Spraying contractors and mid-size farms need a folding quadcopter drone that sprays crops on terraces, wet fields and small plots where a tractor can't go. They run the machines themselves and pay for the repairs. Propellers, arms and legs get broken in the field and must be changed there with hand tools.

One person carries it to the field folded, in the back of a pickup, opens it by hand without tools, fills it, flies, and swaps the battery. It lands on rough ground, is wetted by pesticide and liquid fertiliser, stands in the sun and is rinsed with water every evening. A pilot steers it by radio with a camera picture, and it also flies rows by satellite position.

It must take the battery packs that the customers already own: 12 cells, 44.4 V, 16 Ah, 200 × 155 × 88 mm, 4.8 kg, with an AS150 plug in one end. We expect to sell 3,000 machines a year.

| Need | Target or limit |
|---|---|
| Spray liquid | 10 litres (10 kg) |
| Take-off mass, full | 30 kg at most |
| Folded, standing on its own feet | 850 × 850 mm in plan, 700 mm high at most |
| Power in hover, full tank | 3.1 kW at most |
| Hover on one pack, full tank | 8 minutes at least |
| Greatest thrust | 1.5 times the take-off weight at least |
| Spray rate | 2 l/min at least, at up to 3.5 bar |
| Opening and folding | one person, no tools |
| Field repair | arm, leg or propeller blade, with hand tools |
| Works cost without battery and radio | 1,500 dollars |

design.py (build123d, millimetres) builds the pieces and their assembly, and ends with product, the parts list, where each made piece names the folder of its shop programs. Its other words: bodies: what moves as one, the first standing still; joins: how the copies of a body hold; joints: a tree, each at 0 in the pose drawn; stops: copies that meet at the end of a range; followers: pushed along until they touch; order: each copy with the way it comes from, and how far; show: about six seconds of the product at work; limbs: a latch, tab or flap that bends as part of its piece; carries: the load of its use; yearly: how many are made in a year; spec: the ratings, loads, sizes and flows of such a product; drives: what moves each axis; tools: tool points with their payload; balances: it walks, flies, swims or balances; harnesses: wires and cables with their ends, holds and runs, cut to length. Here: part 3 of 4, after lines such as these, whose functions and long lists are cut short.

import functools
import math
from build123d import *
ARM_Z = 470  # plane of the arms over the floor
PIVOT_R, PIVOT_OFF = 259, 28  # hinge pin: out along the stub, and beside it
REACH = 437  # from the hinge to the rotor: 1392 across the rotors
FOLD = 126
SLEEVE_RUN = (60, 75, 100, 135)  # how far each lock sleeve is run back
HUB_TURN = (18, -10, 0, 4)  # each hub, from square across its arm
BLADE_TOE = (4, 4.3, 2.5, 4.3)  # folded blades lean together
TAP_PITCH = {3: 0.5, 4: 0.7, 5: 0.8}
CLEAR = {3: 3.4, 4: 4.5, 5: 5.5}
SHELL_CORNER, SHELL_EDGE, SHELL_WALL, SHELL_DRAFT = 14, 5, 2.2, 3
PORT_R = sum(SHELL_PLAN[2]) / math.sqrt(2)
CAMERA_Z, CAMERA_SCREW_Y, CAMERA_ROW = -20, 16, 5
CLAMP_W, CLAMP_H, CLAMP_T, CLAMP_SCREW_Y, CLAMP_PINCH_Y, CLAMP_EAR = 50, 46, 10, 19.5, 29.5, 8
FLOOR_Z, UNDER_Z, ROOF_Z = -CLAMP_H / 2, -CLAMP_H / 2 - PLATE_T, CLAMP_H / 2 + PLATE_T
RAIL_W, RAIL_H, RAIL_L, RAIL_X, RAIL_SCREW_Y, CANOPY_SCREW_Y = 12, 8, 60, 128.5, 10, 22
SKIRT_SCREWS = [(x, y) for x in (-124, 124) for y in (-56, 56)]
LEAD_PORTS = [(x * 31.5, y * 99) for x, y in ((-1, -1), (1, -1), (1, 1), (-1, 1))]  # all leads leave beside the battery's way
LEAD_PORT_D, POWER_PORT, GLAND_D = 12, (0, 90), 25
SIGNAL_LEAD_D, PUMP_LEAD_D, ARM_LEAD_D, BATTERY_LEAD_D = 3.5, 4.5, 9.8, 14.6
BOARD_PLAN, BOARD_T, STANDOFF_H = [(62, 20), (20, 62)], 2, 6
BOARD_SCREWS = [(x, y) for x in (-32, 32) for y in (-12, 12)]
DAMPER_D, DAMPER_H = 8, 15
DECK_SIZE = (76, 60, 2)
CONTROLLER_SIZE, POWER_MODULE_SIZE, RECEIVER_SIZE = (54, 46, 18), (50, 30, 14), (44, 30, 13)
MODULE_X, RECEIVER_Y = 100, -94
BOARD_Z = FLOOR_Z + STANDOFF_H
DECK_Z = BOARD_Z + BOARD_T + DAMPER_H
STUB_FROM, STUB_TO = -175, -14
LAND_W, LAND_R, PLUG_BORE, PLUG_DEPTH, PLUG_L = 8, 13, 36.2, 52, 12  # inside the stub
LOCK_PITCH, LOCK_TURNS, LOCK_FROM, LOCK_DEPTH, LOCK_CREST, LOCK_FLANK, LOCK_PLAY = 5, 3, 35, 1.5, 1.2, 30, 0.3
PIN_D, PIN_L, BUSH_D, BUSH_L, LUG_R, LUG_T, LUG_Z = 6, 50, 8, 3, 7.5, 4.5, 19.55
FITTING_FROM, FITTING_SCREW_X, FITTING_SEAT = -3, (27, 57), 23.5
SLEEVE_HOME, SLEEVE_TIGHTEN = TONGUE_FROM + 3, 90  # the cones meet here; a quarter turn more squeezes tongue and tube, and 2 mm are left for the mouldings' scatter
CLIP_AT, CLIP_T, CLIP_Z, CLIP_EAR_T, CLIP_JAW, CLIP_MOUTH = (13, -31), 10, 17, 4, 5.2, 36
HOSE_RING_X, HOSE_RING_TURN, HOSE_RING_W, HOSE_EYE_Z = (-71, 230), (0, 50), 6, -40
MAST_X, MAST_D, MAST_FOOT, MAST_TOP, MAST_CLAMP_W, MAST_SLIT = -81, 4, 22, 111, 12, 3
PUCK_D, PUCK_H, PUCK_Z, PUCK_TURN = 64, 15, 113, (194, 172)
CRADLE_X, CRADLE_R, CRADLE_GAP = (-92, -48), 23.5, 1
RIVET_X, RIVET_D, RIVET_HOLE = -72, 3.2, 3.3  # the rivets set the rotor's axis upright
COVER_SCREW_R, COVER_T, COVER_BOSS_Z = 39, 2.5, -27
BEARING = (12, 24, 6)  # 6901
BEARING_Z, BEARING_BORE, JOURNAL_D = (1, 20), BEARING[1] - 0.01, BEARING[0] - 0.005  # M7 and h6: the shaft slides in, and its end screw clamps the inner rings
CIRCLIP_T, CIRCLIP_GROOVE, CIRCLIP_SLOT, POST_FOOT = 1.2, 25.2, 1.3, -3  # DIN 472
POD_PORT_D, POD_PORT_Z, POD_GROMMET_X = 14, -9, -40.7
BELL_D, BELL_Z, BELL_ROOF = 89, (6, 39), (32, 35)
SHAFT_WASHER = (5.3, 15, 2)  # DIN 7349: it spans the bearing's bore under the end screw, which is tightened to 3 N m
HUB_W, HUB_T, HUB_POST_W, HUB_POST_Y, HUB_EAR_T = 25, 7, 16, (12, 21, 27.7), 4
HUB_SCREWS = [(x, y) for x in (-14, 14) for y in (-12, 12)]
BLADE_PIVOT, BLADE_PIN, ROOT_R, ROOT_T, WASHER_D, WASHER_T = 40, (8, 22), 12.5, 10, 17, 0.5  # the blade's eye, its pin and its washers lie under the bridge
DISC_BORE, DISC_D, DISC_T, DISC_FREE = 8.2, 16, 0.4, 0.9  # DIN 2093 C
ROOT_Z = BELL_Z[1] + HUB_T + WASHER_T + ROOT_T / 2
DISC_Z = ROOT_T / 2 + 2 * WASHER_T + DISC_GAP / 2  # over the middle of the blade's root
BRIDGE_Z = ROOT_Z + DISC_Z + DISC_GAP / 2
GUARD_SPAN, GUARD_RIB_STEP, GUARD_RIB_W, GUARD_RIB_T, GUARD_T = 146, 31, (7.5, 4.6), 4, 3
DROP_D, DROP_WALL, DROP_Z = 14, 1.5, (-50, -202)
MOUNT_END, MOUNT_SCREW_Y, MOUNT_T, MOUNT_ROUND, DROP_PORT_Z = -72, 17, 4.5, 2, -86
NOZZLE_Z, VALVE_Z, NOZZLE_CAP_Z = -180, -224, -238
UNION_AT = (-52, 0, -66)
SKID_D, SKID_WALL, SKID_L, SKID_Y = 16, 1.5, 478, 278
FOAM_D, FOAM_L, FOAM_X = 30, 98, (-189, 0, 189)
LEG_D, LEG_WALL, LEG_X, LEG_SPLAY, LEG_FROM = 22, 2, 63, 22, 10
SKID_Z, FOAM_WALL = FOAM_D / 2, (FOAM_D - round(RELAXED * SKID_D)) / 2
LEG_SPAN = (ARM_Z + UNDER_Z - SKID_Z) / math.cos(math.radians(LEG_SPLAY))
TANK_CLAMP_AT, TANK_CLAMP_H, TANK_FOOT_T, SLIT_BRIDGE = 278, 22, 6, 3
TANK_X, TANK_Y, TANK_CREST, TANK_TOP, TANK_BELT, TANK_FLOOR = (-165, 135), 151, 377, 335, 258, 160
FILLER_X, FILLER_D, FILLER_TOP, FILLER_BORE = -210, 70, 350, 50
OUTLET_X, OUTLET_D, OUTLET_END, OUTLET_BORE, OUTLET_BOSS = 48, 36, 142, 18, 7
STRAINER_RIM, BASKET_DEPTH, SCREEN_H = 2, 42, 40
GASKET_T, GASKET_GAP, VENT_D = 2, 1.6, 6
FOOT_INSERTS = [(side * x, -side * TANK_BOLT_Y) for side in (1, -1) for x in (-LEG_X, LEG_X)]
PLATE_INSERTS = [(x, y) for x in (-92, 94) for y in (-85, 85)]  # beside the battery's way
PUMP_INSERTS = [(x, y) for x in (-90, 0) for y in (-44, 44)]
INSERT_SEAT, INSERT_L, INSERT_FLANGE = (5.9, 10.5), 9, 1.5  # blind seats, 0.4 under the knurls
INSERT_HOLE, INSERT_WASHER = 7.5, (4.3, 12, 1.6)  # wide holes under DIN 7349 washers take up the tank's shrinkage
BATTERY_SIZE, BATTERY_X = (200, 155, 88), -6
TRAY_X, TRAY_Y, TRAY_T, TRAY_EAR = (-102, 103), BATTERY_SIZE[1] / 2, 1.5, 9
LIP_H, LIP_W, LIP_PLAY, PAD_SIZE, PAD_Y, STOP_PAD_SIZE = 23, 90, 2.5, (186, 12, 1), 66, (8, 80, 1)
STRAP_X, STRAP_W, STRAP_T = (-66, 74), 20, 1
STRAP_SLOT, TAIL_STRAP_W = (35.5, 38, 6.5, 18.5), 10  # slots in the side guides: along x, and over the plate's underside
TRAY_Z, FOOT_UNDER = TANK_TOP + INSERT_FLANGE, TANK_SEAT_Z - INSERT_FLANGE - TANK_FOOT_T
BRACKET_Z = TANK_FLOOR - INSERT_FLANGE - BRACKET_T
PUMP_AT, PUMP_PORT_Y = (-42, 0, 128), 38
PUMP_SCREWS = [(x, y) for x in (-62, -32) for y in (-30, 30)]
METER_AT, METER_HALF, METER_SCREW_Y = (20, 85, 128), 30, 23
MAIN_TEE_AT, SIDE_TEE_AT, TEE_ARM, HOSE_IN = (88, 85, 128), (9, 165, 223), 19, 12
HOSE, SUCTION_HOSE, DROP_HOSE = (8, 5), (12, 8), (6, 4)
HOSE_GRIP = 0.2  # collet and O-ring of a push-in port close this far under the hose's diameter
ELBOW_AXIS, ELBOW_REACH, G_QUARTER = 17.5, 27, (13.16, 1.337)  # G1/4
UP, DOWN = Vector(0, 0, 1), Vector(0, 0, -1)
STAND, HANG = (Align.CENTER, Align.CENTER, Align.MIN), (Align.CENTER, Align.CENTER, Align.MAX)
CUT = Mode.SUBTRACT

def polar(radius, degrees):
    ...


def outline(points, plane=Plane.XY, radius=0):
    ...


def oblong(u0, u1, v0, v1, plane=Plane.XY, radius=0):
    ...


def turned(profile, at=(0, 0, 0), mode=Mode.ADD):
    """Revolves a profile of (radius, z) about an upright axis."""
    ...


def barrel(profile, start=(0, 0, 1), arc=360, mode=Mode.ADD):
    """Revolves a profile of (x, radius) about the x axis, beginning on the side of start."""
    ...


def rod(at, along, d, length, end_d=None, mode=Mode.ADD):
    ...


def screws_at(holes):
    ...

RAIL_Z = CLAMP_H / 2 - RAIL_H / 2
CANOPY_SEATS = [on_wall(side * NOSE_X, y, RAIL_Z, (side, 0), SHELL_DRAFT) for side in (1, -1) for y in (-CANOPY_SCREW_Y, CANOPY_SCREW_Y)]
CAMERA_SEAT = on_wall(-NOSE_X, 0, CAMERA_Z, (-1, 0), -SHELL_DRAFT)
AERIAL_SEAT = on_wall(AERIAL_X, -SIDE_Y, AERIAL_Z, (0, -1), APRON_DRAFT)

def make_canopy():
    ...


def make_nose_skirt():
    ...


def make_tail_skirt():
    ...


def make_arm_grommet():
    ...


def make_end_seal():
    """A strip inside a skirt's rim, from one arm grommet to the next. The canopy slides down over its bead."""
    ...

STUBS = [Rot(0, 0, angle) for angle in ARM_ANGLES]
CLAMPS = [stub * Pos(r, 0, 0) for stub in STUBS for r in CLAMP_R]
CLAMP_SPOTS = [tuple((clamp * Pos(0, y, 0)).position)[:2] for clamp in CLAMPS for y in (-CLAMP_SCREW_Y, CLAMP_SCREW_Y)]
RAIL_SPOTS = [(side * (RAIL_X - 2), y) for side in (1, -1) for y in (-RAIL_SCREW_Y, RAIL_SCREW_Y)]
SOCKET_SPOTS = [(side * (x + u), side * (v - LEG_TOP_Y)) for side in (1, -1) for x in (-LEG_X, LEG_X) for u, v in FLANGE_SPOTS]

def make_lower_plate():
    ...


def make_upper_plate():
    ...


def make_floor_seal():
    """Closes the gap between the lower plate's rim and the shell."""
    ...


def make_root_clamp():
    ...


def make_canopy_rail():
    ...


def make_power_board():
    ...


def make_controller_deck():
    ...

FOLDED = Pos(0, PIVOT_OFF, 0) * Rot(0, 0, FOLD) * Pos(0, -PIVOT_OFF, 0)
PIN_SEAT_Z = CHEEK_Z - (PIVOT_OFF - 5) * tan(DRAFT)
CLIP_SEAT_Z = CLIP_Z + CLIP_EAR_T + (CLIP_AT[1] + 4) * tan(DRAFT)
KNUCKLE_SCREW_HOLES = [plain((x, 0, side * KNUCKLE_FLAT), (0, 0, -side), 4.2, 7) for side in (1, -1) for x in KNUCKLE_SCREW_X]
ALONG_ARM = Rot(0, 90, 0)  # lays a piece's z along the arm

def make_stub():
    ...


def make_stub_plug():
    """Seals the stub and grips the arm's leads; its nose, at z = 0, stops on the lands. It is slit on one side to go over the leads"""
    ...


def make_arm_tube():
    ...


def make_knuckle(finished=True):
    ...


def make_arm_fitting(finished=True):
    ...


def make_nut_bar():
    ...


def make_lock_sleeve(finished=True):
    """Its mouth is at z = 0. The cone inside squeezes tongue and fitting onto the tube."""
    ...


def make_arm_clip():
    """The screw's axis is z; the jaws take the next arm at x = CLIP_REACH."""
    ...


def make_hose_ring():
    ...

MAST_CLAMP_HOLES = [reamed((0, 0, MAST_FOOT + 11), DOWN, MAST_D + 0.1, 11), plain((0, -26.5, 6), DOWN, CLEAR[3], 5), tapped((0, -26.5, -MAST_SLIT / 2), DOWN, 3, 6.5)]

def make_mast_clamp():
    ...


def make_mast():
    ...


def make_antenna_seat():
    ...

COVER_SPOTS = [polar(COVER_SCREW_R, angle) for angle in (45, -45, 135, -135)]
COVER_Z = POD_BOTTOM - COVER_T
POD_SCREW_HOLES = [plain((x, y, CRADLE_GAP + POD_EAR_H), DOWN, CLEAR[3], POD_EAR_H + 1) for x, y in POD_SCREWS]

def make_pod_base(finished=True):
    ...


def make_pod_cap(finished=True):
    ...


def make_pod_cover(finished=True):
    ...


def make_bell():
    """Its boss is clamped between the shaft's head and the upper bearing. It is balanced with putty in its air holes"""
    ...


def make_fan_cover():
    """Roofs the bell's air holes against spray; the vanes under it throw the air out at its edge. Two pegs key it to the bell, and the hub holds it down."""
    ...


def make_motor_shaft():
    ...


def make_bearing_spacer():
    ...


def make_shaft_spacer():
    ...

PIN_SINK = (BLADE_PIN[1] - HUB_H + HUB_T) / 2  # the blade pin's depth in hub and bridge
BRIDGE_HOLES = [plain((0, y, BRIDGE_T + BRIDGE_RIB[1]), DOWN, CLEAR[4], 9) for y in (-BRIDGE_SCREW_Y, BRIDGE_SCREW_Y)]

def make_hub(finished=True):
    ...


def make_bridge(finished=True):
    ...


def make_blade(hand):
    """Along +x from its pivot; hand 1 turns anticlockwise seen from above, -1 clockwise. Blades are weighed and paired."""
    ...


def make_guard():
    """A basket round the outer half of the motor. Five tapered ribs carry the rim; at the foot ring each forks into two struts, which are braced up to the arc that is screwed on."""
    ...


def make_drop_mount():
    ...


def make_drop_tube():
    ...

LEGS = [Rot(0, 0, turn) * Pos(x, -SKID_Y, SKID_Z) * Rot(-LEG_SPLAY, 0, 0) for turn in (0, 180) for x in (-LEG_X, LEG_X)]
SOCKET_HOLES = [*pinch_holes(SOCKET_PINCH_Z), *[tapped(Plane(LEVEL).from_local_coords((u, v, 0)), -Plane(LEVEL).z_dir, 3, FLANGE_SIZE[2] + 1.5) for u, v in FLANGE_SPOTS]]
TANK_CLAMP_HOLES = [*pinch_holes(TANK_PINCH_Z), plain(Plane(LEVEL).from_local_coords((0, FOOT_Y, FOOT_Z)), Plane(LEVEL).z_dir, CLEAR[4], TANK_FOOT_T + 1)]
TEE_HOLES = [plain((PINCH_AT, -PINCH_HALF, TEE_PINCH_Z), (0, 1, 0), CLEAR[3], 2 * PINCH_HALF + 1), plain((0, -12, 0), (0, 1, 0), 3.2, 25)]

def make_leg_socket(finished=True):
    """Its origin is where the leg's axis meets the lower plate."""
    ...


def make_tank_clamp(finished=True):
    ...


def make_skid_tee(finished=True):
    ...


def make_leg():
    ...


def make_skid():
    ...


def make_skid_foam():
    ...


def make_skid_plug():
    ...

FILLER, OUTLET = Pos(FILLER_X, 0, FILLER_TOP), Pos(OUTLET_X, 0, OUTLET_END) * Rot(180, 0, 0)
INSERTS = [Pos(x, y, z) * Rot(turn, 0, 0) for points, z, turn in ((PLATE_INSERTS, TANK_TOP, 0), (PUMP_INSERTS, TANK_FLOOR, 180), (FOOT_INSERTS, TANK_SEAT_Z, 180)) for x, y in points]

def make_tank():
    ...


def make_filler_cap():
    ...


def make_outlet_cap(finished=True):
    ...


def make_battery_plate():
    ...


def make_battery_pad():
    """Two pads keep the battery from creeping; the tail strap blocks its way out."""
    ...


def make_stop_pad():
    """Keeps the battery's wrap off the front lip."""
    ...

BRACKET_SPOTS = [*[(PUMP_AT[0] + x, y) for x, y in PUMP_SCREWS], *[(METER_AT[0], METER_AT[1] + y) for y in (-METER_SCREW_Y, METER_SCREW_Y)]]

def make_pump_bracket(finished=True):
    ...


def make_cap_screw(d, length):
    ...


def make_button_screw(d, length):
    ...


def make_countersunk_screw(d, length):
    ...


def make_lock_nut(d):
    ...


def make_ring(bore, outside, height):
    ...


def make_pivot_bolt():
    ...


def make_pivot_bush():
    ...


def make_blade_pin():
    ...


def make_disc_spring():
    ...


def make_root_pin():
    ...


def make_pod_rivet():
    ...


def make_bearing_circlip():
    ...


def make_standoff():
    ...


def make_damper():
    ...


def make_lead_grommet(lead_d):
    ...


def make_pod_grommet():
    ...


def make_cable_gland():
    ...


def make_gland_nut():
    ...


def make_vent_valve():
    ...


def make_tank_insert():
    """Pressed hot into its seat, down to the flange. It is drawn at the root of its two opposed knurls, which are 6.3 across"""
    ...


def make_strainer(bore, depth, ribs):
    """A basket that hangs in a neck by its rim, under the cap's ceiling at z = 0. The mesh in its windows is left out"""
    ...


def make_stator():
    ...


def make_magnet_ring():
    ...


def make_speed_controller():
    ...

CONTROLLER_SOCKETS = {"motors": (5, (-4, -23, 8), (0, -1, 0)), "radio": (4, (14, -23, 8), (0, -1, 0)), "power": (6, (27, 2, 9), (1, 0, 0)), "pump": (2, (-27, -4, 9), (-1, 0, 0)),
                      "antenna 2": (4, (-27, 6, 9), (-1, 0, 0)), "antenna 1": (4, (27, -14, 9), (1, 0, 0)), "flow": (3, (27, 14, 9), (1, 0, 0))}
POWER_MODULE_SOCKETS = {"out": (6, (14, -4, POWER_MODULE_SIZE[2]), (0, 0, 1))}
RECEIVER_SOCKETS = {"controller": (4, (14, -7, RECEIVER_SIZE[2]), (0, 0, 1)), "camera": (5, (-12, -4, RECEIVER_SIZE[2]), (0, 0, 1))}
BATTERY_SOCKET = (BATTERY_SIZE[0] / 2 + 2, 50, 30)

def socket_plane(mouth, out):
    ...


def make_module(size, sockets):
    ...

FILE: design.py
def make_antenna():
    r = PUCK_D / 2
    with BuildPart() as puck:
        with BuildSketch(Plane.XZ):
            with BuildLine():
                Polyline((r - 7, 0), (0, 0), (0, PUCK_H), (r - 11, PUCK_H - 0.5), (r - 10.5, PUCK_H - 1.4), (r - 9.5, PUCK_H - 0.8))
                Spline((r - 9.5, PUCK_H - 0.8), (r - 3, PUCK_H - 4), (r, 5), (r - 7, 0), tangents=[(1, -0.2), (-1, 0)])
            make_face()
        revolve(axis=Axis.Z)
        rod((r - 8, 0, 6), (1, 0, 0), 10, 13, 6.5)  # outlet of the lead
        turned([(6, PUCK_H - 1), (7, PUCK_H - 1), (7, PUCK_H + 1), (6, PUCK_H + 1)], mode=CUT)  # round the safety button
    return puck.part


def make_camera():
    """Its back lies on z = 0: a lamp on each side of the lens."""
    with BuildPart() as camera:
        with BuildSketch():
            RectangleRounded(84, 24, 6)
        extrude(amount=14)
        with BuildSketch():
            with Locations((-29, 0), (0, 0), (29, 0)):
                RectangleRounded(26, 26, 7)
        extrude(amount=23)
        chamfer(camera.edges().group_by(Axis.Z)[-1], 1.5)
        rod((0, 0, 23), UP, 15, 7)
        for u, d, z in ((-29, 19, 23), (0, 11, 30), (29, 19, 23)):
            rod((u, 0, z), DOWN, d, 1.5, d - 3, mode=CUT)
        for u in (-CAMERA_SCREW_Y, CAMERA_SCREW_Y):
            rod((u, CAMERA_ROW, 0), UP, 3, 8, mode=CUT)
    return camera.part


def make_aerial_socket():
    """SMA bulkhead socket; the wall's outer face is z = 0."""
    with BuildPart() as socket:
        turned([(0, -SHELL_WALL - 5), (2, -SHELL_WALL - 5), (2, -SHELL_WALL - 2), (4.5, -SHELL_WALL - 2), (4.5, -SHELL_WALL), (3.175, -SHELL_WALL), (3.175, 7), (0, 7)])
    return socket.part


def make_aerial_nut():
    with BuildPart() as nut:
        with BuildSketch():
            RegularPolygon(4, 6, major_radius=False)
            Circle(3.175, mode=CUT)
        extrude(amount=2)
    return nut.part


def make_aerial():
    with BuildPart() as aerial:
        turned([(0, 7.5), (3.175, 7.5), (3.175, 2.5), (4.8, 2.5), (4.8, 14), (4, 15), (4, 28), (0, 28)])
        rod((0, 3, 23), (-0.12, -1, 0.05), 9.6, 110, 7)
    return aerial.part


def make_battery():
    with BuildPart() as battery:
        Box(*BATTERY_SIZE, align=STAND)
        fillet(battery.edges(), 5)
        with Locations(socket_plane(BATTERY_SOCKET, (1, 0, 0))):
            Box(30, 17, 4, align=HANG)
            Box(25.2, 12.2, 14.2, align=HANG, mode=CUT)  # AS150
            with Locations((-6.5, 0, -1), (6.5, 0, -1)):
                Cylinder(3.5, 14, align=HANG)
    return battery.part


def make_strap(tail=False):
    """Round the battery and under its plate, from the battery's underside at z = 0. The rear one's long tail hangs down beside the tank."""
    half, low, high = BATTERY_SIZE[1] / 2, -TRAY_T - PAD_SIZE[2], BATTERY_SIZE[2]
    edge, belt = -TANK_Y - 1, TANK_BELT + 4 - BATTERY_Z
    brow = [(-130, 0), (-136.5, -12), (edge, belt)]
    with BuildPart() as strap:
        with BuildSketch(Plane.YZ) as band:
            add(oblong(-half - STRAP_T, half + STRAP_T, low - STRAP_T, high + STRAP_T, radius=1.2))
            add(oblong(-half, half, low, high, radius=0.2), mode=CUT)
        extrude(band.sketch, STRAP_W / 2, both=True)
        if tail:
            extrude(outline([(-10, -half - 0.5), (10, -half - 0.5), (-2, -100), (-2, brow[0][0]), (-22, brow[0][0]), (-22, -100)]), STRAP_T)
            slope = extrude(outline([*brow, (edge - STRAP_T, belt), (brow[1][0] - STRAP_T, brow[1][1]), (brow[0][0] - 0.6, STRAP_T), (brow[0][0], STRAP_T)], Plane.YZ), 60, both=True, mode=Mode.PRIVATE)
            add(slope & extrude(outline([(-22, 2), (-2, 2), (-2, 0), (42, belt), (18, belt), (-22, -10)], Plane.XZ), 200, both=True, mode=Mode.PRIVATE))
            extrude(outline([(18, belt), (42, belt), (101, -176), (82, -192)], Plane.XZ.offset(-edge)), STRAP_T)
            extrude(outline([(92, -172), (82, -192), (27, -163), (37, -144)], Plane.XZ.offset(-edge - STRAP_T)), STRAP_T)
    return strap.part


def make_tail_strap():
    """Buckled across the battery's tail, below its plug, and looped through the side guides. The plate's underside is z = 0."""
    half, tail, middle = BATTERY_SIZE[1] / 2, BATTERY_X + BATTERY_SIZE[0] / 2, sum(STRAP_SLOT[2:]) / 2
    run, guide, eye = half + STRAP_T + 0.2, half + LIP_PLAY + TRAY_T + 0.1, STRAP_SLOT[1] - STRAP_T  # it passes outside the rear strap
    with BuildPart() as strap:
        with BuildSketch(Plane.XY.offset(middle)) as band:
            add(oblong(0, tail + STRAP_T, -run - STRAP_T, run + STRAP_T, radius=5))
            add(oblong(-10, tail, -run, run, radius=4), mode=CUT)
            add(oblong(-10, eye, -100, 100), mode=CUT)
            for side in (1, -1):  # loops round the guides' ends
                add(oblong(eye, LIP_W / 2 + 1 + STRAP_T, *sorted((side * run, side * (guide + STRAP_T)))))
                add(oblong(eye + STRAP_T, LIP_W / 2 + 1, *sorted((side * (run + STRAP_T), side * guide))), mode=CUT)
        extrude(band.sketch, TAIL_STRAP_W / 2, both=True)
        extrude(oblong(tail + STRAP_T / 2, tail + 8, -38, -6, Plane.XY.offset(middle), 1), 8, both=True)  # buckle
    return strap.part


# ======== Bought: spray circuit

def hose_port(at, out, d):
    rod(at, -Vector(out), d - HOSE_GRIP, HOSE_IN, mode=CUT)


def make_pump():
    """Its ports lie on the y axis, the motor toward -x."""
    feet = BRACKET_Z - PUMP_AT[2]
    with BuildPart() as pump:
        extrude(oblong(-23, 23, -23, 23, Plane.YZ.offset(-22), 8), 36)
        extrude(oblong(-15, 15, -15, 15, Plane.YZ.offset(14), 5), 14)
        for k in range(4):  # screws of the pump's head
            rod((14, *polar(24.5, 45 + 90 * k)), (1, 0, 0), 6, 2.2, 4.5)
        barrel([(-22, 0), (-22, 25), (-84, 25), (-88, 21), (-88, 0)])
        extrude(oblong(-68, -26, -14, 14, Plane.XY.offset(15)), feet - 15)
        extrude(oblong(-68, -26, -35, 35, Plane.XY.offset(feet - 3), 4), 3)
        rod((0, -PUMP_PORT_Y, 0), (0, 1, 0), 18, 2 * PUMP_PORT_Y)
        rod((0, -PUMP_PORT_Y, 0), (0, 1, 0), HOSE[1], 2 * PUMP_PORT_Y, mode=CUT)  # way through the valves
        hose_port((0, -PUMP_PORT_Y, 0), (0, -1, 0), SUCTION_HOSE[0])
        hose_port((0, PUMP_PORT_Y, 0), (0, 1, 0), HOSE[0])
        barrel([(-12, 0), (-12, 3.03), (-26, 3.03), (-26, 21), (-78, 21), (-78, 3.03), (-85, 3.03), (-85, 0)], mode=CUT)
        rod((-88, 0, 0), (1, 0, 0), 3, 4, mode=CUT)
        for x, y in PUMP_SCREWS:
            rod((x, y, feet), DOWN, CLEAR[3], 3, mode=CUT)
    return pump.part


def make_pump_rotor():
    with BuildPart() as rotor:
        barrel([(-12.1, 0), (-12.1, 3), (-42, 3), (-42, 20), (-76, 20), (-76, 3), (-84.9, 3), (-84.9, 0)])
        rod((-38, 0, 1.5), (1, 0, 0), 18, 9)  # eccentric
    return rotor.part


def make_flowmeter():
    top = BRACKET_Z - METER_AT[2]
    with BuildPart() as meter:
        rod((0, 0, -9), UP, 34, top + 9)
        with BuildSketch(Plane.XY.offset(top - 3)):
            SlotOverall(2 * METER_SCREW_Y + 9, 10, rotation=90)
        extrude(amount=3)
        rod((-METER_HALF, 0, 0), (1, 0, 0), 14, 2 * METER_HALF)
        rod((-METER_HALF, 0, 0), (1, 0, 0), HOSE[1], 2 * METER_HALF, mode=CUT)
        for side in (1, -1):
            hose_port((side * METER_HALF, 0, 0), (side, 0, 0), HOSE[0])
            rod((0, side * METER_SCREW_Y, top), DOWN, CLEAR[3], 3, mode=CUT)
    return meter.part


TEE_WAYS = [(1, 0, 0), (-1, 0, 0), (0, 0, -1)]


def make_push_in(ways, hoses):
    with BuildPart() as fitting:
        for way in ways:
            rod((0, 0, 0), way, 12 if way[0] else 11, TEE_ARM)
            rod(Vector(way) * 7.5, way, 14.5, TEE_ARM - 7.5)
        if len(ways) > 2:  # the tee's two mounting eyes
            for x in (-9.5, 9.5):
                rod((x, -4, -9.5), (0, 1, 0), 6.5, 8)
                rod((x, -4, -9.5), (0, 1, 0), 3.2, 8, mode=CUT)
        for way, hose in zip(ways, hoses):
            rod((0, 0, 0), way, hose[1] - 0.5 * abs(way[2]), TEE_ARM, mode=CUT)
            hose_port(Vector(way) * TEE_ARM, way, hose[0])
    return fitting.part


def make_outlet_elbow():
    with BuildPart() as elbow:
        with BuildSketch():
            RegularPolygon(8, 6, major_radius=False)
        extrude(amount=5.5)
        rod((0, 0, 0), DOWN, G_QUARTER[0], 7)
        turned([(0, 5.5), (10.5, 5.5), (10.5, ELBOW_AXIS + 7), (7, ELBOW_AXIS + 10.5), (0, ELBOW_AXIS + 10.5)])
        rod((0, 0, ELBOW_AXIS), (0, 1, 0), 20, ELBOW_REACH)
        rod((0, 0, -7), UP, 8.4, ELBOW_AXIS + 12, mode=CUT)
        rod((0, 0, ELBOW_AXIS), (0, 1, 0), SUCTION_HOSE[1], ELBOW_REACH, mode=CUT)
        hose_port((0, ELBOW_REACH, ELBOW_AXIS), (0, 1, 0), SUCTION_HOSE[0])
    return elbow.part

def make_hose(size, points, bend):
    with BuildPart() as hose:
        with BuildLine() as path:
            FilletPolyline(*points, radius=bend) if bend else Line(*points)
        with BuildSketch(Plane(points[0], z_dir=Vector(points[1]) - Vector(points[0]))):
            Circle(size[0] / 2)
            Circle(size[1] / 2, mode=CUT)
        sweep(path=path.line)
    return hose.part


def make_nozzle_body():
    with BuildPart() as body:
        turned([(0, NOZZLE_Z), (10, NOZZLE_Z), (10, DROP_Z[1] + 4), (11.5, DROP_Z[1] + 3), (11.5, DROP_Z[1] - 1), (8.5, DROP_Z[1] - 3), (8.5, NOZZLE_CAP_Z - 10), (0, NOZZLE_CAP_Z - 10)])
        extrude(oblong(8, 17, NOZZLE_Z - 13, NOZZLE_Z - 3, Plane.XZ, 2), 5, both=True)
        rod((0, 0, VALVE_Z), (-1, 0, 0), 15, 44)
        rod((-11, 0, VALVE_Z), (-1, 0, 0), 27, 15)  # anti-drip valve and its ribbed nut
        rod((-26, 0, VALVE_Z), (-1, 0, 0), 24, 6, 20)
        for k in range(8):
            y, z = polar(13.2, 45 * k + 20)
            rod((-12, y, VALVE_Z + z), (-1, 0, 0), 4, 13)
        rod((-44, 0, VALVE_Z), (1, 0, 0), 9, 4, mode=CUT)
        rod((0, 0, NOZZLE_Z), DOWN, DROP_D, NOZZLE_Z - DROP_Z[1], mode=CUT)
        hose_port((0, 0, DROP_Z[1]), UP, DROP_HOSE[0])
        rod((0, 0, DROP_Z[1]), DOWN, DROP_HOSE[1], 60, mode=CUT)
        extrude(oblong(0, 18, NOZZLE_Z - 16, NOZZLE_Z, Plane.XZ), 0.6, both=True, mode=CUT)
        rod((13, 5, NOZZLE_Z - 8), (0, -1, 0), 3, 10, mode=CUT)
        rod((13, 5, NOZZLE_Z - 8), (0, -1, 0), CLEAR[3], 5, mode=CUT)
    return body.part


def make_nozzle_cap():
    with BuildPart() as cap:  # quarter-turn cap with its flat-fan tip
        turned([(8.5, 0), (12.5, 0), (12.5, -11), (9, -15), (5, -15), (4, -19), (0.6, -19), (0.6, -16), (2, -14), (2, -10), (8.5, -10)])
        for side in (1, -1):
            extrude(outline([(side * 11, -1), (side * 18, -3), (side * 18, -13), (side * 9, -14)], Plane.YZ), 1.5, both=True)
        with PolarLocations(10.4, 12, 15):  # pockets between the ribs of its collar
            Box(2, 3.6, 6, align=HANG, mode=CUT)
    return cap.part


ELBOW_Z = OUTLET_END - OUTLET_BOSS - ELBOW_AXIS
MAIN_TEE = Plane(MAIN_TEE_AT, x_dir=(0, 1, 0), z_dir=(1, 0, 0))
SIDE_TEES = [Plane((SIDE_TEE_AT[0], side * SIDE_TEE_AT[1], SIDE_TEE_AT[2]), x_dir=(1, 0, 0), z_dir=(0, side, 1)) for side in (-1, 1)]
SEATED = TEE_ARM - HOSE_IN
SUCTION_PATH = [(OUTLET_X, HOSE_IN - ELBOW_REACH, ELBOW_Z), (OUTLET_X, -50, ELBOW_Z), (OUTLET_X + 38, -122, 118), (16, -162, 112), (PUMP_AT[0], -132, PUMP_AT[2]), (PUMP_AT[0], HOSE_IN - PUMP_PORT_Y, PUMP_AT[2])]
PRESSURE_PATH = [(PUMP_AT[0], PUMP_PORT_Y - HOSE_IN, PUMP_AT[2]), (PUMP_AT[0], *METER_AT[1:]), (METER_AT[0] - METER_HALF + HOSE_IN, *METER_AT[1:])]
METER_PATH = [(METER_AT[0] + METER_HALF - HOSE_IN, *METER_AT[1:]), (MAIN_TEE_AT[0] - SEATED, *METER_AT[1:])]
BRANCH_PATHS = [[*[MAIN_TEE.from_local_coords((side * u, 0, 0)) for u in (SEATED, run)], *[tee.from_local_coords((0, 0, -w)) for w in (lead, SEATED)]]
                for side, tee, run, lead in ((-1, SIDE_TEES[0], 130, 80), (1, SIDE_TEES[1], 46, 42))]
DROP_PATH = [(UNION_AT[0] + SEATED, 0, UNION_AT[2]), (-26, 0, UNION_AT[2]), (0, 0, DROP_PORT_Z - 6), (0, 0, DROP_Z[1] - HOSE_IN)]


# ======== Where everything stands

BODY = Pos(0, 0, ARM_Z)
FLIP = Rot(180, 0, 0)
KNUCKLES = [BODY * stub * Pos(PIVOT_R, 0, 0) for stub in STUBS]
ARMS = [knuckle * FOLDED for knuckle in KNUCKLES]
PODS = [arm * Pos(REACH, 0, 0) for arm in ARMS]
ROTORS = [pod * Rot(0, 0, turn) for pod, turn in zip(PODS, HUB_TURN)]
BLADES = [rotor * Pos(0, side * BLADE_PIVOT, ROOT_Z) * Rot(0, 0, 180 + side * toe) for rotor, toe in zip(ROTORS, BLADE_TOE) for side in (1, -1)]
CLIPS = [knuckle * Pos(*CLIP_AT, 0) * Rot(0, 0, FOLD - 180) for knuckle in KNUCKLES]
HOSE_RINGS = [frame * Pos(x, 0, 0) * Rot(turn, 0, 0) for pair in zip(KNUCKLES, ARMS) for frame, x, turn in zip(pair, HOSE_RING_X, HOSE_RING_TURN)]
MASTS = [knuckle * Pos(MAST_X, 0, 0) for knuckle in KNUCKLES[1::2]]
PUCKS = [Pos(mast.position) * Pos(0, 0, PUCK_Z) * Rot(0, 0, turn) for mast, turn in zip(MASTS, PUCK_TURN)]
SKIDS = [Pos(0, side * SKID_Y, SKID_Z) * Rot(side * LEG_SPLAY, 0, 0) for side in (-1, 1)]
WASHER_SEATS = [Pos(x, y, z) * turn for points, z, turn in ((PLATE_INSERTS, TRAY_Z + TRAY_T, Location()), (PUMP_INSERTS, BRACKET_Z, FLIP)) for x, y in points]
BATTERY_Z = TRAY_Z + TRAY_T + PAD_SIZE[2]
BATTERY, CONTROLLER = Pos(BATTERY_X, 0, BATTERY_Z), BODY * Pos(0, 0, DECK_Z + DECK_SIZE[2])
POWER_MODULE, RECEIVER = BODY * Pos(MODULE_X, 0, FLOOR_Z) * Rot(0, 0, 90), BODY * Pos(0, RECEIVER_Y, FLOOR_Z)


def each(frames, places, piece):
    """A copy at each place in each frame."""
    return [frame * place * piece for frame in frames for place in (places if isinstance(places, list) else [places])]


def spots(points, z, turn=Location()):
    return [Pos(x, y, z) * turn for x, y in points]


HERE = Location()

if __name__ == "__main__":
    assembly = Compound(children=[
        BODY * Pos(0, 0, UNDER_Z) * make_lower_plate(),  # Lower plate-1
        BODY * Pos(0, 0, CLAMP_H / 2) * make_upper_plate(),  # Upper plate-1
        BODY * make_canopy(),  # Canopy-1
        BODY * make_nose_skirt(),  # Nose skirt-1
        BODY * make_tail_skirt(),  # Tail skirt-1
        *each([BODY], [HERE, Rot(0, 0, 180)], make_end_seal()),  # End seal
        BODY * Pos(0, 0, FLOOR_Z) * make_floor_seal(),  # Floor seal-1
        *each([BODY], CLAMPS, make_root_clamp()),  # Root clamp
        *each([BODY * c for c in CLAMPS], Pos(0, CLAMP_PINCH_Y, CLAMP_EAR), make_cap_screw(4, 16)),  # Root pinch screw
        *each([BODY * c for c in CLAMPS], Pos(0, -PLUG_BORE / 2 - 0.1, 0) * Rot(90, 0, 0), make_root_pin()),  # Root pin
        *each([BODY], spots(CLAMP_SPOTS, UNDER_Z, FLIP), make_button_screw(3, 10)),  # Lower plate screw
        *each([BODY], spots(CLAMP_SPOTS, ROOF_Z), make_cap_screw(3, 10)),  # Upper plate screw
        *each([BODY, BODY * Rot(0, 0, 180)], Pos(RAIL_X, 0, RAIL_Z), make_canopy_rail()),  # Canopy rail
        *each([BODY], spots(RAIL_SPOTS, ROOF_Z), make_button_screw(3, 10)),  # Rail screw
        *each([BODY], [seat.location for seat in CANOPY_SEATS], make_button_screw(3, 8)),  # Canopy screw
        *each([BODY], spots(SKIRT_SCREWS, UNDER_Z - SHELL_WALL, FLIP), make_button_screw(3, 10)),  # Skirt screw
        *each([BODY], spots(SKIRT_SCREWS, FLOOR_Z), make_lock_nut(3)),  # Skirt nut
        *each([BODY * s for s in STUBS], Pos(PORT_R, 0, 0) * ALONG_ARM, make_arm_grommet()),  # Arm grommet
        *each([BODY], spots(LEAD_PORTS[1:], UNDER_Z), make_lead_grommet(SIGNAL_LEAD_D)),  # Lead grommet
        BODY * Pos(*LEAD_PORTS[0], UNDER_Z) * make_lead_grommet(PUMP_LEAD_D),  # Pump grommet-1
        BODY * Pos(*POWER_PORT, FLOOR_Z) * make_cable_gland(),  # Cable gland-1
        BODY * Pos(*POWER_PORT, UNDER_Z) * FLIP * make_gland_nut(),  # Gland nut-1
        *each([BODY], spots(BOARD_SCREWS, FLOOR_Z), make_standoff()),  # Standoff
        *each([BODY], spots(BOARD_SCREWS, UNDER_Z, FLIP), make_lock_nut(3)),  # Standoff nut
        BODY * Pos(0, 0, BOARD_Z) * make_power_board(),  # Power board-1
        *each([BODY], spots(BOARD_SCREWS, BOARD_Z + BOARD_T), make_damper()),  # Damper
        BODY * Pos(0, 0, DECK_Z) * make_controller_deck(),  # Controller deck-1
        *each([BODY], spots(BOARD_SCREWS, DECK_Z + DECK_SIZE[2]), make_button_screw(3, 6)),  # Deck screw
        CONTROLLER * make_module(CONTROLLER_SIZE, CONTROLLER_SOCKETS),  # Flight controller-1
        POWER_MODULE * make_module(POWER_MODULE_SIZE, POWER_MODULE_SOCKETS),  # Power module-1
        RECEIVER * make_module(RECEIVER_SIZE, RECEIVER_SOCKETS),  # Receiver-1
        BODY * CAMERA_SEAT.location * make_camera(),  # Camera-1
        *each([BODY * CAMERA_SEAT.location], spots([(-CAMERA_SCREW_Y, CAMERA_ROW), (CAMERA_SCREW_Y, CAMERA_ROW)], -SHELL_WALL, FLIP), make_button_screw(3, 8)),  # Camera screw
        BODY * AERIAL_SEAT.location * make_aerial_socket(),  # Aerial socket-1
        BODY * AERIAL_SEAT.location * make_aerial_nut(),  # Aerial nut-1
        BODY * AERIAL_SEAT.location * make_aerial(),  # Aerial-1
        *each(KNUCKLES, HERE, make_stub()),  # Stub
        *each(KNUCKLES, Pos(STUB_FROM + PLUG_DEPTH, 0, 0) * ALONG_ARM, make_stub_plug()),  # Stub plug
        *each(KNUCKLES, HERE, make_knuckle()),  # Knuckle
        *each(KNUCKLES, screws_at(KNUCKLE_SCREW_HOLES), make_button_screw(4, 12)),  # Knuckle screw
        *each(KNUCKLES, Pos(0, PIVOT_OFF, PIN_SEAT_Z), make_pivot_bolt()),  # Pivot bolt
        *each(KNUCKLES, Pos(0, PIVOT_OFF, -PIN_SEAT_Z) * FLIP, make_lock_nut(5)),  # Pivot nut
        *each(CLIPS, HERE, make_arm_clip()),  # Arm clip
        *each(KNUCKLES, Pos(*CLIP_AT, CLIP_SEAT_Z), make_cap_screw(4, 50)),  # Clip screw
        *each(KNUCKLES, Pos(*CLIP_AT, -CLIP_SEAT_Z) * FLIP, make_lock_nut(4)),  # Clip nut
        *each(HOSE_RINGS, HERE, make_hose_ring()),  # Hose ring
        *each(MASTS, HERE, make_mast_clamp()),  # Mast clamp
        *each(MASTS, screws_at(MAST_CLAMP_HOLES[1:2]), make_cap_screw(3, 12)),  # Mast screw
        *each(MASTS, Pos(0, 0, MAST_FOOT), make_mast()),  # Mast
        *each(PUCKS, HERE, make_antenna_seat()),  # Antenna seat
        *each(PUCKS, HERE, make_antenna()),  # Antenna
        *each(ARMS, HERE, make_arm_fitting()),  # Arm fitting
        *each(ARMS, [Pos(0, PIVOT_OFF, 0) * turn * Pos(0, 0, LUG_Z) for turn in (HERE, FLIP)], make_pivot_bush()),  # Pivot bush
        *each(ARMS, HERE, make_arm_tube()),  # Arm tube
        *each(ARMS, HERE, make_nut_bar()),  # Nut bar
        *each(ARMS, [Pos(x, FITTING_SEAT, 0) * Rot(-90, 0, 0) for x in FITTING_SCREW_X], make_countersunk_screw(4, 10)),  # Fitting screw
        *each([arm * Pos(SLEEVE_HOME + run, 0, 0) for arm, run in zip(ARMS, SLEEVE_RUN)], ALONG_ARM, make_lock_sleeve()),  # Lock sleeve
        *each(PODS, HERE, make_pod_base()),  # Pod base
        *each(PODS, HERE, make_pod_cap()),  # Pod cap
        *each(PODS, screws_at(POD_SCREW_HOLES), make_cap_screw(3, 12)),  # Pod screw
        *each(PODS, [turn * Pos(RIVET_X, 0, CRADLE_R) for turn in (HERE, FLIP)], make_pod_rivet()),  # Pod rivet
        *each(PODS, HERE, make_pod_cover()),  # Pod cover
        *each(PODS, spots(COVER_SPOTS[2:], COVER_Z, FLIP), make_cap_screw(3, 10)),  # Cover screw
        *each(PODS, HERE, make_speed_controller()),  # Speed controller
        *each(PODS, HERE, make_stator()),  # Stator
        *each(PODS, [Pos(0, 0, z) for z in BEARING_Z], make_ring(15.9, *BEARING[1:])),  # Bearing outer ring
        *each(ROTORS, [Pos(0, 0, z) for z in BEARING_Z], make_ring(BEARING[0], 15.8, BEARING[2])),  # Bearing inner ring
        *each(PODS, Pos(0, 0, BEARING_Z[0] + BEARING[2]), make_bearing_spacer()),  # Bearing spacer
        *each(PODS, Pos(0, 0, BEARING_Z[0] - CIRCLIP_T), make_bearing_circlip()),  # Bearing circlip
        *each(PODS, Pos(POD_GROMMET_X, 0, POD_PORT_Z) * ALONG_ARM, make_pod_grommet()),  # Pod grommet
        *each(ROTORS, HERE, make_bell()),  # Bell
        *each(ROTORS, HERE, make_fan_cover()),  # Fan cover
        *each(ROTORS, HERE, make_magnet_ring()),  # Magnet ring
        *each(ROTORS, HERE, make_motor_shaft()),  # Motor shaft
        *each(ROTORS, Pos(0, 0, BEARING_Z[0] + BEARING[2]), make_shaft_spacer()),  # Shaft spacer
        *each(ROTORS, Pos(0, 0, BEARING_Z[0] - SHAFT_WASHER[2]), make_ring(*SHAFT_WASHER)),  # Shaft washer
        *each(ROTORS, Pos(0, 0, BEARING_Z[0] - SHAFT_WASHER[2]) * FLIP, make_button_screw(5, 10)),  # Shaft screw
        *each(ROTORS, Pos(0, 0, BELL_Z[1]), make_hub()),  # Hub
        *each(ROTORS, spots(HUB_SCREWS, BELL_Z[1] + HUB_EAR_T), make_cap_screw(3, 10)),  # Hub screw
        *each(BLADES, Pos(0, 0, -ROOT_T / 2 - WASHER_T - PIN_SINK), make_blade_pin()),  # Blade pin
        *each(BLADES, [Pos(0, 0, z) for z in (-ROOT_T / 2 - WASHER_T, ROOT_T / 2)], make_ring(DISC_BORE, WASHER_D, WASHER_T)),  # Blade washer
        *each(BLADES, Pos(0, 0, ROOT_T / 2 + WASHER_T), make_ring(DISC_BORE, WASHER_D + 1, WASHER_T)),  # Blade shim
        *each(BLADES, [Pos(0, 0, DISC_Z) * turn for turn in (HERE, FLIP)], make_disc_spring()),  # Disc spring
        *each(BLADES[0:2] + BLADES[4:6], HERE, make_blade(-1)),  # Blade CW
        *each(BLADES[2:4] + BLADES[6:8], HERE, make_blade(1)),  # Blade CCW
        *each(ROTORS, Pos(0, 0, BRIDGE_Z), make_bridge()),  # Bridge
        *each([r * Pos(0, 0, BRIDGE_Z) for r in ROTORS], screws_at(BRIDGE_HOLES), make_cap_screw(4, 16)),  # Bridge screw
        *each(PODS, HERE, make_guard()),  # Guard
        *each(PODS, spots(COVER_SPOTS[:2], COVER_Z - GUARD_T, FLIP), make_cap_screw(3, 12)),  # Guard screw
        *each(PODS, HERE, make_drop_mount()),  # Drop mount
        *each(PODS, spots([(0, -MOUNT_SCREW_Y), (0, MOUNT_SCREW_Y)], COVER_BOSS_Z - MOUNT_T, FLIP), make_cap_screw(3, 10)),  # Mount screw
        *each(PODS, HERE, make_drop_tube()),  # Drop tube
        *each(PODS, HERE, make_hose(DROP_HOSE, DROP_PATH, 12)),  # Drop hose
        *each(PODS, Pos(UNION_AT), make_push_in(TEE_WAYS[:2], (DROP_HOSE, HOSE))),  # Union
        *each([p * Pos(UNION_AT) for p in PODS], [Plane(Vector(w) * TEE_ARM, z_dir=w).location for w in TEE_WAYS[:2]], make_ring(HOSE[0] + 0.2, 13.5, 2.5)),  # Union collar
        *each(PODS, HERE, make_nozzle_body()),  # Nozzle body
        *each(PODS, Pos(13, 5, NOZZLE_Z - 8) * Rot(-90, 0, 0), make_cap_screw(3, 10)),  # Nozzle screw
        *each(PODS, Pos(0, 0, NOZZLE_CAP_Z), make_nozzle_cap()),  # Nozzle cap
        *each(LEGS, Pos(0, 0, LEG_SPAN), make_leg_socket()),  # Leg socket
        *each([BODY], spots(SOCKET_SPOTS, FLOOR_Z), make_button_screw(3, 8)),  # Socket screw
        *each([leg * Pos(0, 0, LEG_SPAN) for leg in LEGS], screws_at(SOCKET_HOLES[:1]), make_cap_screw(3, 12)),  # Socket pinch screw
        *each(LEGS, HERE, make_leg()),  # Leg
        *each(LEGS, Pos(0, 0, TANK_CLAMP_AT), make_tank_clamp()),  # Tank clamp
        *each([leg * Pos(0, 0, TANK_CLAMP_AT) for leg in LEGS], screws_at(TANK_CLAMP_HOLES[0:4:2]), make_cap_screw(3, 12)),  # Tank pinch screw
        *each(LEGS, HERE, make_skid_tee()),  # Skid tee
        *each(LEGS, screws_at(TEE_HOLES[:1]), make_cap_screw(3, 16)),  # Tee pinch screw
        *each(LEGS, screws_at(TEE_HOLES[1:]), make_button_screw(3, 30)),  # Skid screw
        *each(LEGS, [Pos(x, -y, z) * Rot(-90, 0, 0) for x, y, z in (hole["at"] for hole in TEE_HOLES)], make_lock_nut(3)),  # Tee nut
        *each(SKIDS, HERE, make_skid()),  # Skid
        *each(SKIDS, [Pos(x, 0, 0) for x in FOAM_X], make_skid_foam()),  # Skid foam
        *each(SKIDS, [Pos(end * SKID_L / 2, 0, 0) * Rot(0, end * 90, 0) for end in (-1, 1)], make_skid_plug()),  # Skid plug
        make_tank(),  # Tank-1
        *each([HERE], spots(FOOT_INSERTS, FOOT_UNDER, FLIP), make_cap_screw(4, 14)),  # Tank screw
        *each([HERE], INSERTS, make_tank_insert()),  # Tank insert
        *each(WASHER_SEATS, HERE, make_ring(*INSERT_WASHER)),  # Insert washer
        *each(WASHER_SEATS, Pos(0, 0, INSERT_WASHER[2]), make_button_screw(4, 12)),  # Insert screw
        FILLER * Pos(0, 0, -GASKET_T) * make_ring(FILLER_BORE + 2 * STRAINER_RIM, FILLER_D + 4, GASKET_T),  # Filler gasket-1
        OUTLET * Pos(0, 0, -GASKET_T) * make_ring(OUTLET_BORE + 2 * STRAINER_RIM, OUTLET_D, GASKET_T),  # Outlet gasket-1
        FILLER * make_strainer(FILLER_BORE, BASKET_DEPTH, 6),  # Filler strainer-1
        OUTLET * make_strainer(OUTLET_BORE, SCREEN_H, 3),  # Outlet strainer-1
        FILLER * make_filler_cap(),  # Filler cap-1
        FILLER * make_vent_valve(),  # Vent valve-1
        OUTLET * make_outlet_cap(),  # Outlet cap-1
        OUTLET * Pos(0, 0, OUTLET_BOSS) * make_outlet_elbow(),  # Outlet elbow-1
        OUTLET * Pos(0, ELBOW_REACH, OUTLET_BOSS + ELBOW_AXIS) * Rot(-90, 0, 0) * make_ring(SUCTION_HOSE[0] + 0.2, 18, 3),  # Elbow collar-1
        Pos(0, 0, TRAY_Z) * make_battery_plate(),  # Battery plate-1
        *each([BATTERY], spots([(0, -PAD_Y), (0, PAD_Y)], -PAD_SIZE[2]), make_battery_pad()),  # Battery pad
        BATTERY * Pos(-BATTERY_SIZE[0] / 2, 0, 5) * Rot(0, -90, 0) * make_stop_pad(),  # Stop pad-1
        BATTERY * make_battery(),  # Battery-1
        Pos(STRAP_X[0], 0, BATTERY_Z) * make_strap(),  # Front strap-1
        Pos(STRAP_X[1], 0, BATTERY_Z) * make_strap(tail=True),  # Rear strap-1
        Pos(0, 0, TRAY_Z) * make_tail_strap(),  # Tail strap-1
        Pos(0, 0, BRACKET_Z) * make_pump_bracket(),  # Pump bracket-1
        Pos(PUMP_AT) * make_pump(),  # Pump-1
        Pos(PUMP_AT) * make_pump_rotor(),  # Pump rotor-1
        Pos(METER_AT) * make_flowmeter(),  # Flowmeter-1
        *each([HERE], spots(BRACKET_SPOTS, BRACKET_Z - 3, FLIP), make_cap_screw(3, 6)),  # Pump screw
        *each([tee.location for tee in (MAIN_TEE, *SIDE_TEES)], HERE, make_push_in(TEE_WAYS, [HOSE] * 3)),  # Hose tee
        *each([tee.location for tee in (MAIN_TEE, *SIDE_TEES)], [Plane(Vector(w) * TEE_ARM, z_dir=w).location for w in TEE_WAYS], make_ring(HOSE[0] + 0.2, 13.5, 2.5)),  # Tee collar
        make_hose(SUCTION_HOSE, SUCTION_PATH, 40),  # Suction hose-1
        make_hose(HOSE, PRESSURE_PATH, 28),  # Pressure hose-1
        make_hose(HOSE, METER_PATH, 0),  # Meter hose-1
        make_hose(HOSE, BRANCH_PATHS[0], 55),  # Left branch hose-1
        make_hose(HOSE, BRANCH_PATHS[1], 24),  # Right branch hose-1
    ])


# ======== The product

def made(name, material, finish, **more):
    return {name: {"folder": name.lower().replace(" ", "_"), "material": material, "finish": finish, **more}}


def bought(name, sold_as, material, finish, grams, **more):
    return {name: {"bought": sold_as, "material": material, "finish": finish, "grams": grams, **more}}


def standard(sold_as, *names, finish="stainless steel"):
    return {name: {"bought": sold_as, "finish": finish} for name in names}


def thread(male, d, start, end, pitch=None):
    return {"male": male, "d": d, "pitch": pitch or TAP_PITCH[d], "from": list(start), "to": list(end)}


def at(frame, *point):
    return [round(v, 3) for v in (frame * Pos(*point)).position]


def way(frame, *direction):
    return [round(v, 6) for v in (frame * Pos(*direction)).position - frame.position]


def of(name, k=0, count=1):
    """The copies of a piece that belong to the k-th arm, leg or side."""
    return [f"{name}-{k * count + i + 1}" for i in range(count)]


def blades_of(k):
    return of("Blade CCW" if k % 2 else "Blade CW", k // 2, 2)


CARBON = "phenolic laminate"
NYLON, ALLOY, SHEET, DIE_CAST = "PA6-GF30", "aluminium 6061-T6", "aluminium 5052-H32", "aluminium A380"
BLACK, WEAVE, ANODISED, RED, PAINTED = "#1d1e20 plastic", "#2a2b2d plastic", "#1b1b1e anodised", "#b80c22 plastic", "#1b1b1d paint"
MOTOR = "frameless outrunner motor 8120, 100 KV, 44.4 V, 2.4 N m, stator and magnet ring"
PUMP = "brushless motor 44.4 V 60 W with driver and diaphragm pump head, 5 l/min, 3.5 bar"
NOZZLE = "spray nozzle with anti-drip valve, 100 mesh strainer, quarter-turn cap and 110-015 flat-fan tip"
SMA = (6.35, 0.706)  # 1/4-36 UNS

PIECES = {
    **made("Lower plate", CARBON, WEAVE), **made("Upper plate", CARBON, WEAVE), **made("Controller deck", CARBON, WEAVE),
    **made("Canopy", "ASA", RED), **made("Nose skirt", "ASA", RED), **made("Tail skirt", "ASA", RED), **made("Arm grommet", "rubber NBR", "black rubber"),
    **made("End seal", "rubber NBR", "black rubber"), **made("Stub plug", "rubber NBR", "black rubber"),
    **made("Floor seal", "foam", "black rubber"),  # closed-cell EPDM sponge, self-adhesive
    **made("Root clamp", ALLOY, ANODISED), **made("Canopy rail", ALLOY, ANODISED), **made("Power board", "FR4", "black plastic"),
    **made("Stub", ALLOY, ANODISED), **made("Knuckle", NYLON, BLACK), **made("Arm fitting", NYLON, BLACK), **made("Lock sleeve", DIE_CAST, PAINTED),
    **made("Arm tube", CARBON, WEAVE), **made("Nut bar", ALLOY, ANODISED), **made("Arm clip", "PA6", BLACK), **made("Hose ring", "rubber EPDM", "black rubber"),
    **made("Mast clamp", ALLOY, ANODISED), **made("Mast", CARBON, WEAVE), **made("Antenna seat", ALLOY, ANODISED),
    **made("Pod base", DIE_CAST, PAINTED), **made("Pod cap", DIE_CAST, PAINTED), **made("Pod cover", DIE_CAST, PAINTED),
    **made("Bell", ALLOY, ANODISED), **made("Motor shaft", "stainless steel 420", "stainless steel"), **made("Bearing spacer", ALLOY, "aluminium"),
    **made("Shaft spacer", ALLOY, "aluminium"), **made("Fan cover", NYLON, BLACK), **made("Hub", ALLOY, ANODISED), **made("Bridge", ALLOY, ANODISED),
    **made("Blade CW", NYLON, "#383b41 plastic"), **made("Blade CCW", NYLON, "#383b41 plastic"),
    **made("Guard", "PA6", BLACK), **made("Drop mount", NYLON, BLACK), **made("Drop tube", CARBON, WEAVE),
    **made("Leg socket", DIE_CAST, PAINTED), **made("Tank clamp", DIE_CAST, PAINTED), **made("Leg", CARBON, WEAVE), **made("Skid tee", NYLON, BLACK),
    **made("Skid", ALLOY, "aluminium"), **made("Skid foam", "foam", "#2b2b2d rubber"), **made("Skid plug", "rubber EPDM", "black rubber"),
    **made("Tank", "HDPE", "#dedcd8 plastic"), **made("Filler cap", "PP", "#d2cec8 plastic"), **made("Outlet cap", "PP", "#d2cec8 plastic"),
    **made("Battery plate", SHEET, ANODISED), **made("Battery pad", "rubber NBR", "black rubber"), **made("Stop pad", "rubber NBR", "black rubber"), **made("Pump bracket", SHEET, ANODISED),

    **standard("ISO4762 M3x6", "Pump screw"), **standard("ISO4762 M3x10", "Upper plate screw", "Cover screw", "Hub screw", "Mount screw", "Nozzle screw"),
    **standard("ISO4762 M3x12", "Mast screw", "Guard screw", "Socket pinch screw", "Tank pinch screw", "Pod screw"), **standard("ISO4762 M3x16", "Tee pinch screw"),
    **standard("ISO4762 M4x16", "Root pinch screw", "Bridge screw"), **standard("ISO4762 M4x50", "Clip screw"), **standard("ISO4762 M4x14", "Tank screw"),
    **standard("ISO7380 M3x6", "Deck screw"), **standard("ISO7380 M3x8", "Canopy screw", "Camera screw", "Socket screw"), **standard("ISO7380 M3x10", "Lower plate screw", "Rail screw", "Skirt screw"),

    **standard("ISO7380 M3x30", "Skid screw"), **standard("ISO7380 M4x12", "Knuckle screw", "Insert screw"), **standard("ISO7380 M5x10", "Shaft screw"),
    **standard("ISO10642 M4x10", "Fitting screw"), **standard("ISO10511 M3", "Skirt nut", "Standoff nut", "Tee nut"), **standard("ISO10511 M4", "Clip nut"), **standard("ISO7040 M5", "Pivot nut"),
    **standard("ISO2338 8x22", "Blade pin"), **standard("BEARING 6901", "Bearing outer ring", "Bearing inner ring"),
    **bought("Blade washer", "nylon shim washer 8.2 x 17 x 0.5", "PA6", "grey plastic", 0.1), **bought("Blade shim", "hard shim washer 8.2 x 18 x 0.5", "stainless spring steel 301", "stainless steel", 0.8),
    **bought("Disc spring", "disc spring DIN 2093 C, 16 x 8.2 x 0.4, 154 N, stainless", "stainless spring steel 301", "stainless steel", 0.47, flexible=True),
    **bought("Root pin", "slotted spring pin ISO 8752 3 x 10, heavy duty, stainless", "stainless spring steel 301", "stainless steel", 0.35),
    **bought("Pod rivet", "blind rivet 3.2 x 10, dome, stainless, grip 5 to 7", "stainless steel 304", "stainless steel", 0.8, set=True),
    **bought("Bearing circlip", "bore circlip DIN 472 24 x 1.2, groove 25.2 x 1.3", "spring steel", "blackened spring steel", 1.4),
    **bought("Pivot bolt", "low-head shoulder screw 6 x 50, M5", "stainless steel 304", "stainless steel", 14, threads=[thread(True, 5, (0, 0, -PIN_L), (0, 0, -PIN_L - 9.5))]),
    **bought("Pivot bush", "flanged composite bush 6 x 8 x 4, flange 12", "mild steel strip with sintered bronze and PTFE lining", "tin-plated steel", 1.1),
    **bought("Shaft washer", "thick washer DIN 7349 M5, 15 x 2, 200 HV", "stainless steel 304", "stainless steel", 2.4),
    **bought("Tank insert", "knurled heat-set insert M4 x 9 with flange 11", "brass", "brass", 2.3, threads=[thread(False, 4, (0, 0, INSERT_FLANGE), (0, 0, -INSERT_L))]),
    **bought("Insert washer", "thick washer DIN 7349 M4, 12 x 1.6", "stainless steel 304", "stainless steel", 1.2),
    **bought("Standoff", "male-female hexagon standoff M3 x 6 + 8", "brass", "brass", 1.5, threads=[thread(True, 3, (0, 0, 0), (0, 0, -8)), thread(False, 3, (0, 0, STANDOFF_H), (0, 0, STANDOFF_H - 5))]),
    **bought("Damper", "silicone buffer mount 8 x 15 M3, stud and tapped hole", "silicone", "#4a78b0 rubber", 2, threads=[thread(True, 3, (0, 0, 0), (0, 0, -6)), thread(False, 3, (0, 0, DAMPER_H), (0, 0, DAMPER_H - 5))]),
    **bought("Lead grommet", "sealing grommet for a 12 mm hole and a 3.5 mm cable, 3 mm panel", "rubber EPDM", "black rubber", 1),
    **bought("Pump grommet", "sealing grommet for a 12 mm hole and a 4.5 mm cable, 3 mm panel", "rubber EPDM", "black rubber", 1),
    **bought("Pod grommet", "flanged rubber strain relief bush for a 14 mm hole and a 10 mm cable", "rubber", "black rubber", 0.6),
    **bought("Cable gland", "cable gland M25 x 1.5 with a seal for two leads, nylon", "PA6", BLACK, 19, threads=[thread(True, GLAND_D, (0, 0, 0), (0, 0, -9), 1.5)]),
    **bought("Gland nut", "locknut M25 x 1.5, nylon", "PA6", BLACK, 3, threads=[thread(False, GLAND_D, (0, 0, 0), (0, 0, 6), 1.5)]),

    **bought("Stator", MOTOR, "electrical steel M270-35A", "copper", 370), **bought("Magnet ring", MOTOR, "steel", "nickel", 113),
    **bought("Speed controller", "potted field-oriented speed controller 80 A, 12S", "epoxy", "black plastic", 70),
    **bought("Flight controller", "crop-sprayer flight controller 5 V 2 W with gyros, accelerometers, barometer and a 1 A resettable fuse at each port, 1.5 A at the radio's", "aluminium", ANODISED, 70),
    **bought("Power module", "power module 44.4 V to 5 V 3 A, fused, with voltage sensing", "aluminium", ANODISED, 35),
    **bought("Receiver", "2.4 GHz radio receiver and video link 5 V 1.5 W, with a 1 A resettable fuse at the camera's port", "aluminium", "grey paint", 20),
    **bought("Antenna", "GNSS antenna with compass and safety button 5 V 0.4 W", "ASA", "white plastic", 45),
    **bought("Camera", "FPV camera with two LED lamps 5 V 3 W", "ABS", BLACK, 55, threads=[thread(False, 3, (u, CAMERA_ROW, 0), (u, CAMERA_ROW, 8)) for u in (-CAMERA_SCREW_Y, CAMERA_SCREW_Y)]),
    **bought("Aerial socket", "SMA bulkhead socket", "brass", "gold", 3, threads=[thread(True, SMA[0], (0, 0, -SHELL_WALL), (0, 0, 7), SMA[1])]),
    **bought("Aerial nut", "SMA panel nut", "brass", "gold", 0.4, threads=[thread(False, SMA[0], (0, 0, 0), (0, 0, 2), SMA[1])]),
    **bought("Aerial", "2.4 GHz hinged whip aerial, SMA", "ABS", BLACK, 10, threads=[thread(False, SMA[0], (0, 0, 2.5), (0, 0, 7.5), SMA[1])]),
    **bought("Battery", "lithium polymer battery 12S 44.4 V 16 Ah with protection board, thermistor and AS150 anti-spark socket", "lithium polymer", "#d3c9c0 plastic", 4800),
    **bought("Front strap", "hook-and-loop battery strap 20 x 560", "fabric", "#222224 fabric", 10), **bought("Rear strap", "hook-and-loop battery strap 20 x 900", "fabric", "#222224 fabric", 16),
    **bought("Tail strap", "webbing strap 10 x 400 with side-release buckle and a slider at each end", "fabric", "#222224 fabric", 12),

    **bought("Filler gasket", "flat gasket FKM 74 x 54 x 2", "rubber FKM", "black rubber", 7.4), **bought("Outlet gasket", "flat gasket FKM 36 x 22 x 2", "rubber FKM", "black rubber", 2.3),
    **bought("Filler strainer", "basket strainer 30 mesh for a 50 mm filler", "PP", "#d2cec8 plastic", 6), **bought("Outlet strainer", "hat strainer 50 mesh for an 18 mm outlet", "PP", "blue plastic", 2),
    **bought("Vent valve", "snap-in duckbill vent valve FKM for a 6 mm hole", "rubber FKM", "#d2cec8 rubber", 0.5),
    **bought("Pump", PUMP, "PA6-GF30", BLACK, 290), **bought("Pump rotor", PUMP, "steel", "steel", 100),
    **bought("Flowmeter", "pulse flowmeter 0.2 to 6 l/min, 5 V, 8 mm push-in ports", "acetal (POM)", BLACK, 45),
    **bought("Outlet elbow", "push-in elbow G1/4 for 12 mm hose", "PBT", BLACK, 26, threads=[thread(True, G_QUARTER[0], (0, 0, 0), (0, 0, -7), G_QUARTER[1])]),
    **bought("Elbow collar", "push-in elbow G1/4 for 12 mm hose", "acetal (POM)", "blue plastic", 0.6),
    **bought("Hose tee", "push-in tee for 8 mm hose", "PBT", BLACK, 9), **bought("Tee collar", "push-in tee for 8 mm hose", "acetal (POM)", "blue plastic", 0.3),
    **bought("Union", "push-in reducing union 8 to 6 mm", "PBT", BLACK, 7), **bought("Union collar", "push-in reducing union 8 to 6 mm", "acetal (POM)", "blue plastic", 0.3),
    **bought("Nozzle body", NOZZLE, "acetal (POM)", BLACK, 32, threads=[thread(False, 3, (13, -0.6, NOZZLE_Z - 8), (13, -5, NOZZLE_Z - 8))]), **bought("Nozzle cap", NOZZLE, "PP", "#129a5c plastic", 5),
    **bought("Suction hose", "PU hose 12 x 8", "TPU", "#e2e0d6 plastic", 25, tube=SUCTION_HOSE[0]), **bought("Drop hose", "PU hose 6 x 4", "TPU", "#e2e0d6 plastic", 3, tube=DROP_HOSE[0]),
    **{name: piece for title, grams in (("Pressure", 3), ("Meter", 1.5), ("Left branch", 10), ("Right branch", 5))
       for name, piece in bought(f"{title} hose", f"PU hose 8 x 5, {title.lower()} length", "TPU", "#e2e0d6 plastic", grams, tube=HOSE[0]).items()},
}

# Copies in each arm's moving bodies, with their count in one arm
ON_ARM = {"Arm fitting": 1, "Pivot bush": 2, "Arm tube": 1, "Nut bar": 1, "Fitting screw": 2, "Pod base": 1, "Pod cap": 1, "Pod screw": 4, "Pod rivet": 2, "Pod cover": 1, "Cover screw": 2, "Speed controller": 1, "Stator": 1,
          "Bearing outer ring": 2, "Bearing spacer": 1, "Bearing circlip": 1, "Pod grommet": 1, "Guard": 1, "Guard screw": 2, "Drop mount": 1, "Mount screw": 2, "Drop tube": 1, "Drop hose": 1, "Union": 1, "Union collar": 2,
          "Nozzle body": 1, "Nozzle screw": 1, "Nozzle cap": 1}
ON_ROTOR = {"Bell": 1, "Fan cover": 1, "Magnet ring": 1, "Motor shaft": 1, "Shaft spacer": 1, "Bearing inner ring": 2, "Shaft washer": 1, "Shaft screw": 1, "Hub": 1, "Hub screw": 4, "Blade pin": 2,
            "Blade washer": 4, "Blade shim": 2, "Disc spring": 4, "Bridge": 1, "Bridge screw": 2}
FOUR = range(4)
OPEN = {f"fold {k + 1}": -FOLD for k in FOUR}
LOCKED = {f"lock {k + 1}": -360 * SLEEVE_RUN[k] / LOCK_PITCH - SLEEVE_TIGHTEN for k in FOUR}
SPREAD = {f"blade {k + 1}{letter}": -side * (90 + BLADE_TOE[k]) for k in FOUR for letter, side in (("a", 1), ("b", -1))}

bodies = {"frame": ["Lower plate-1"], "pump rotor": ["Pump rotor-1"], "lid": ["Filler cap-1", "Filler gasket-1", "Vent valve-1"]}
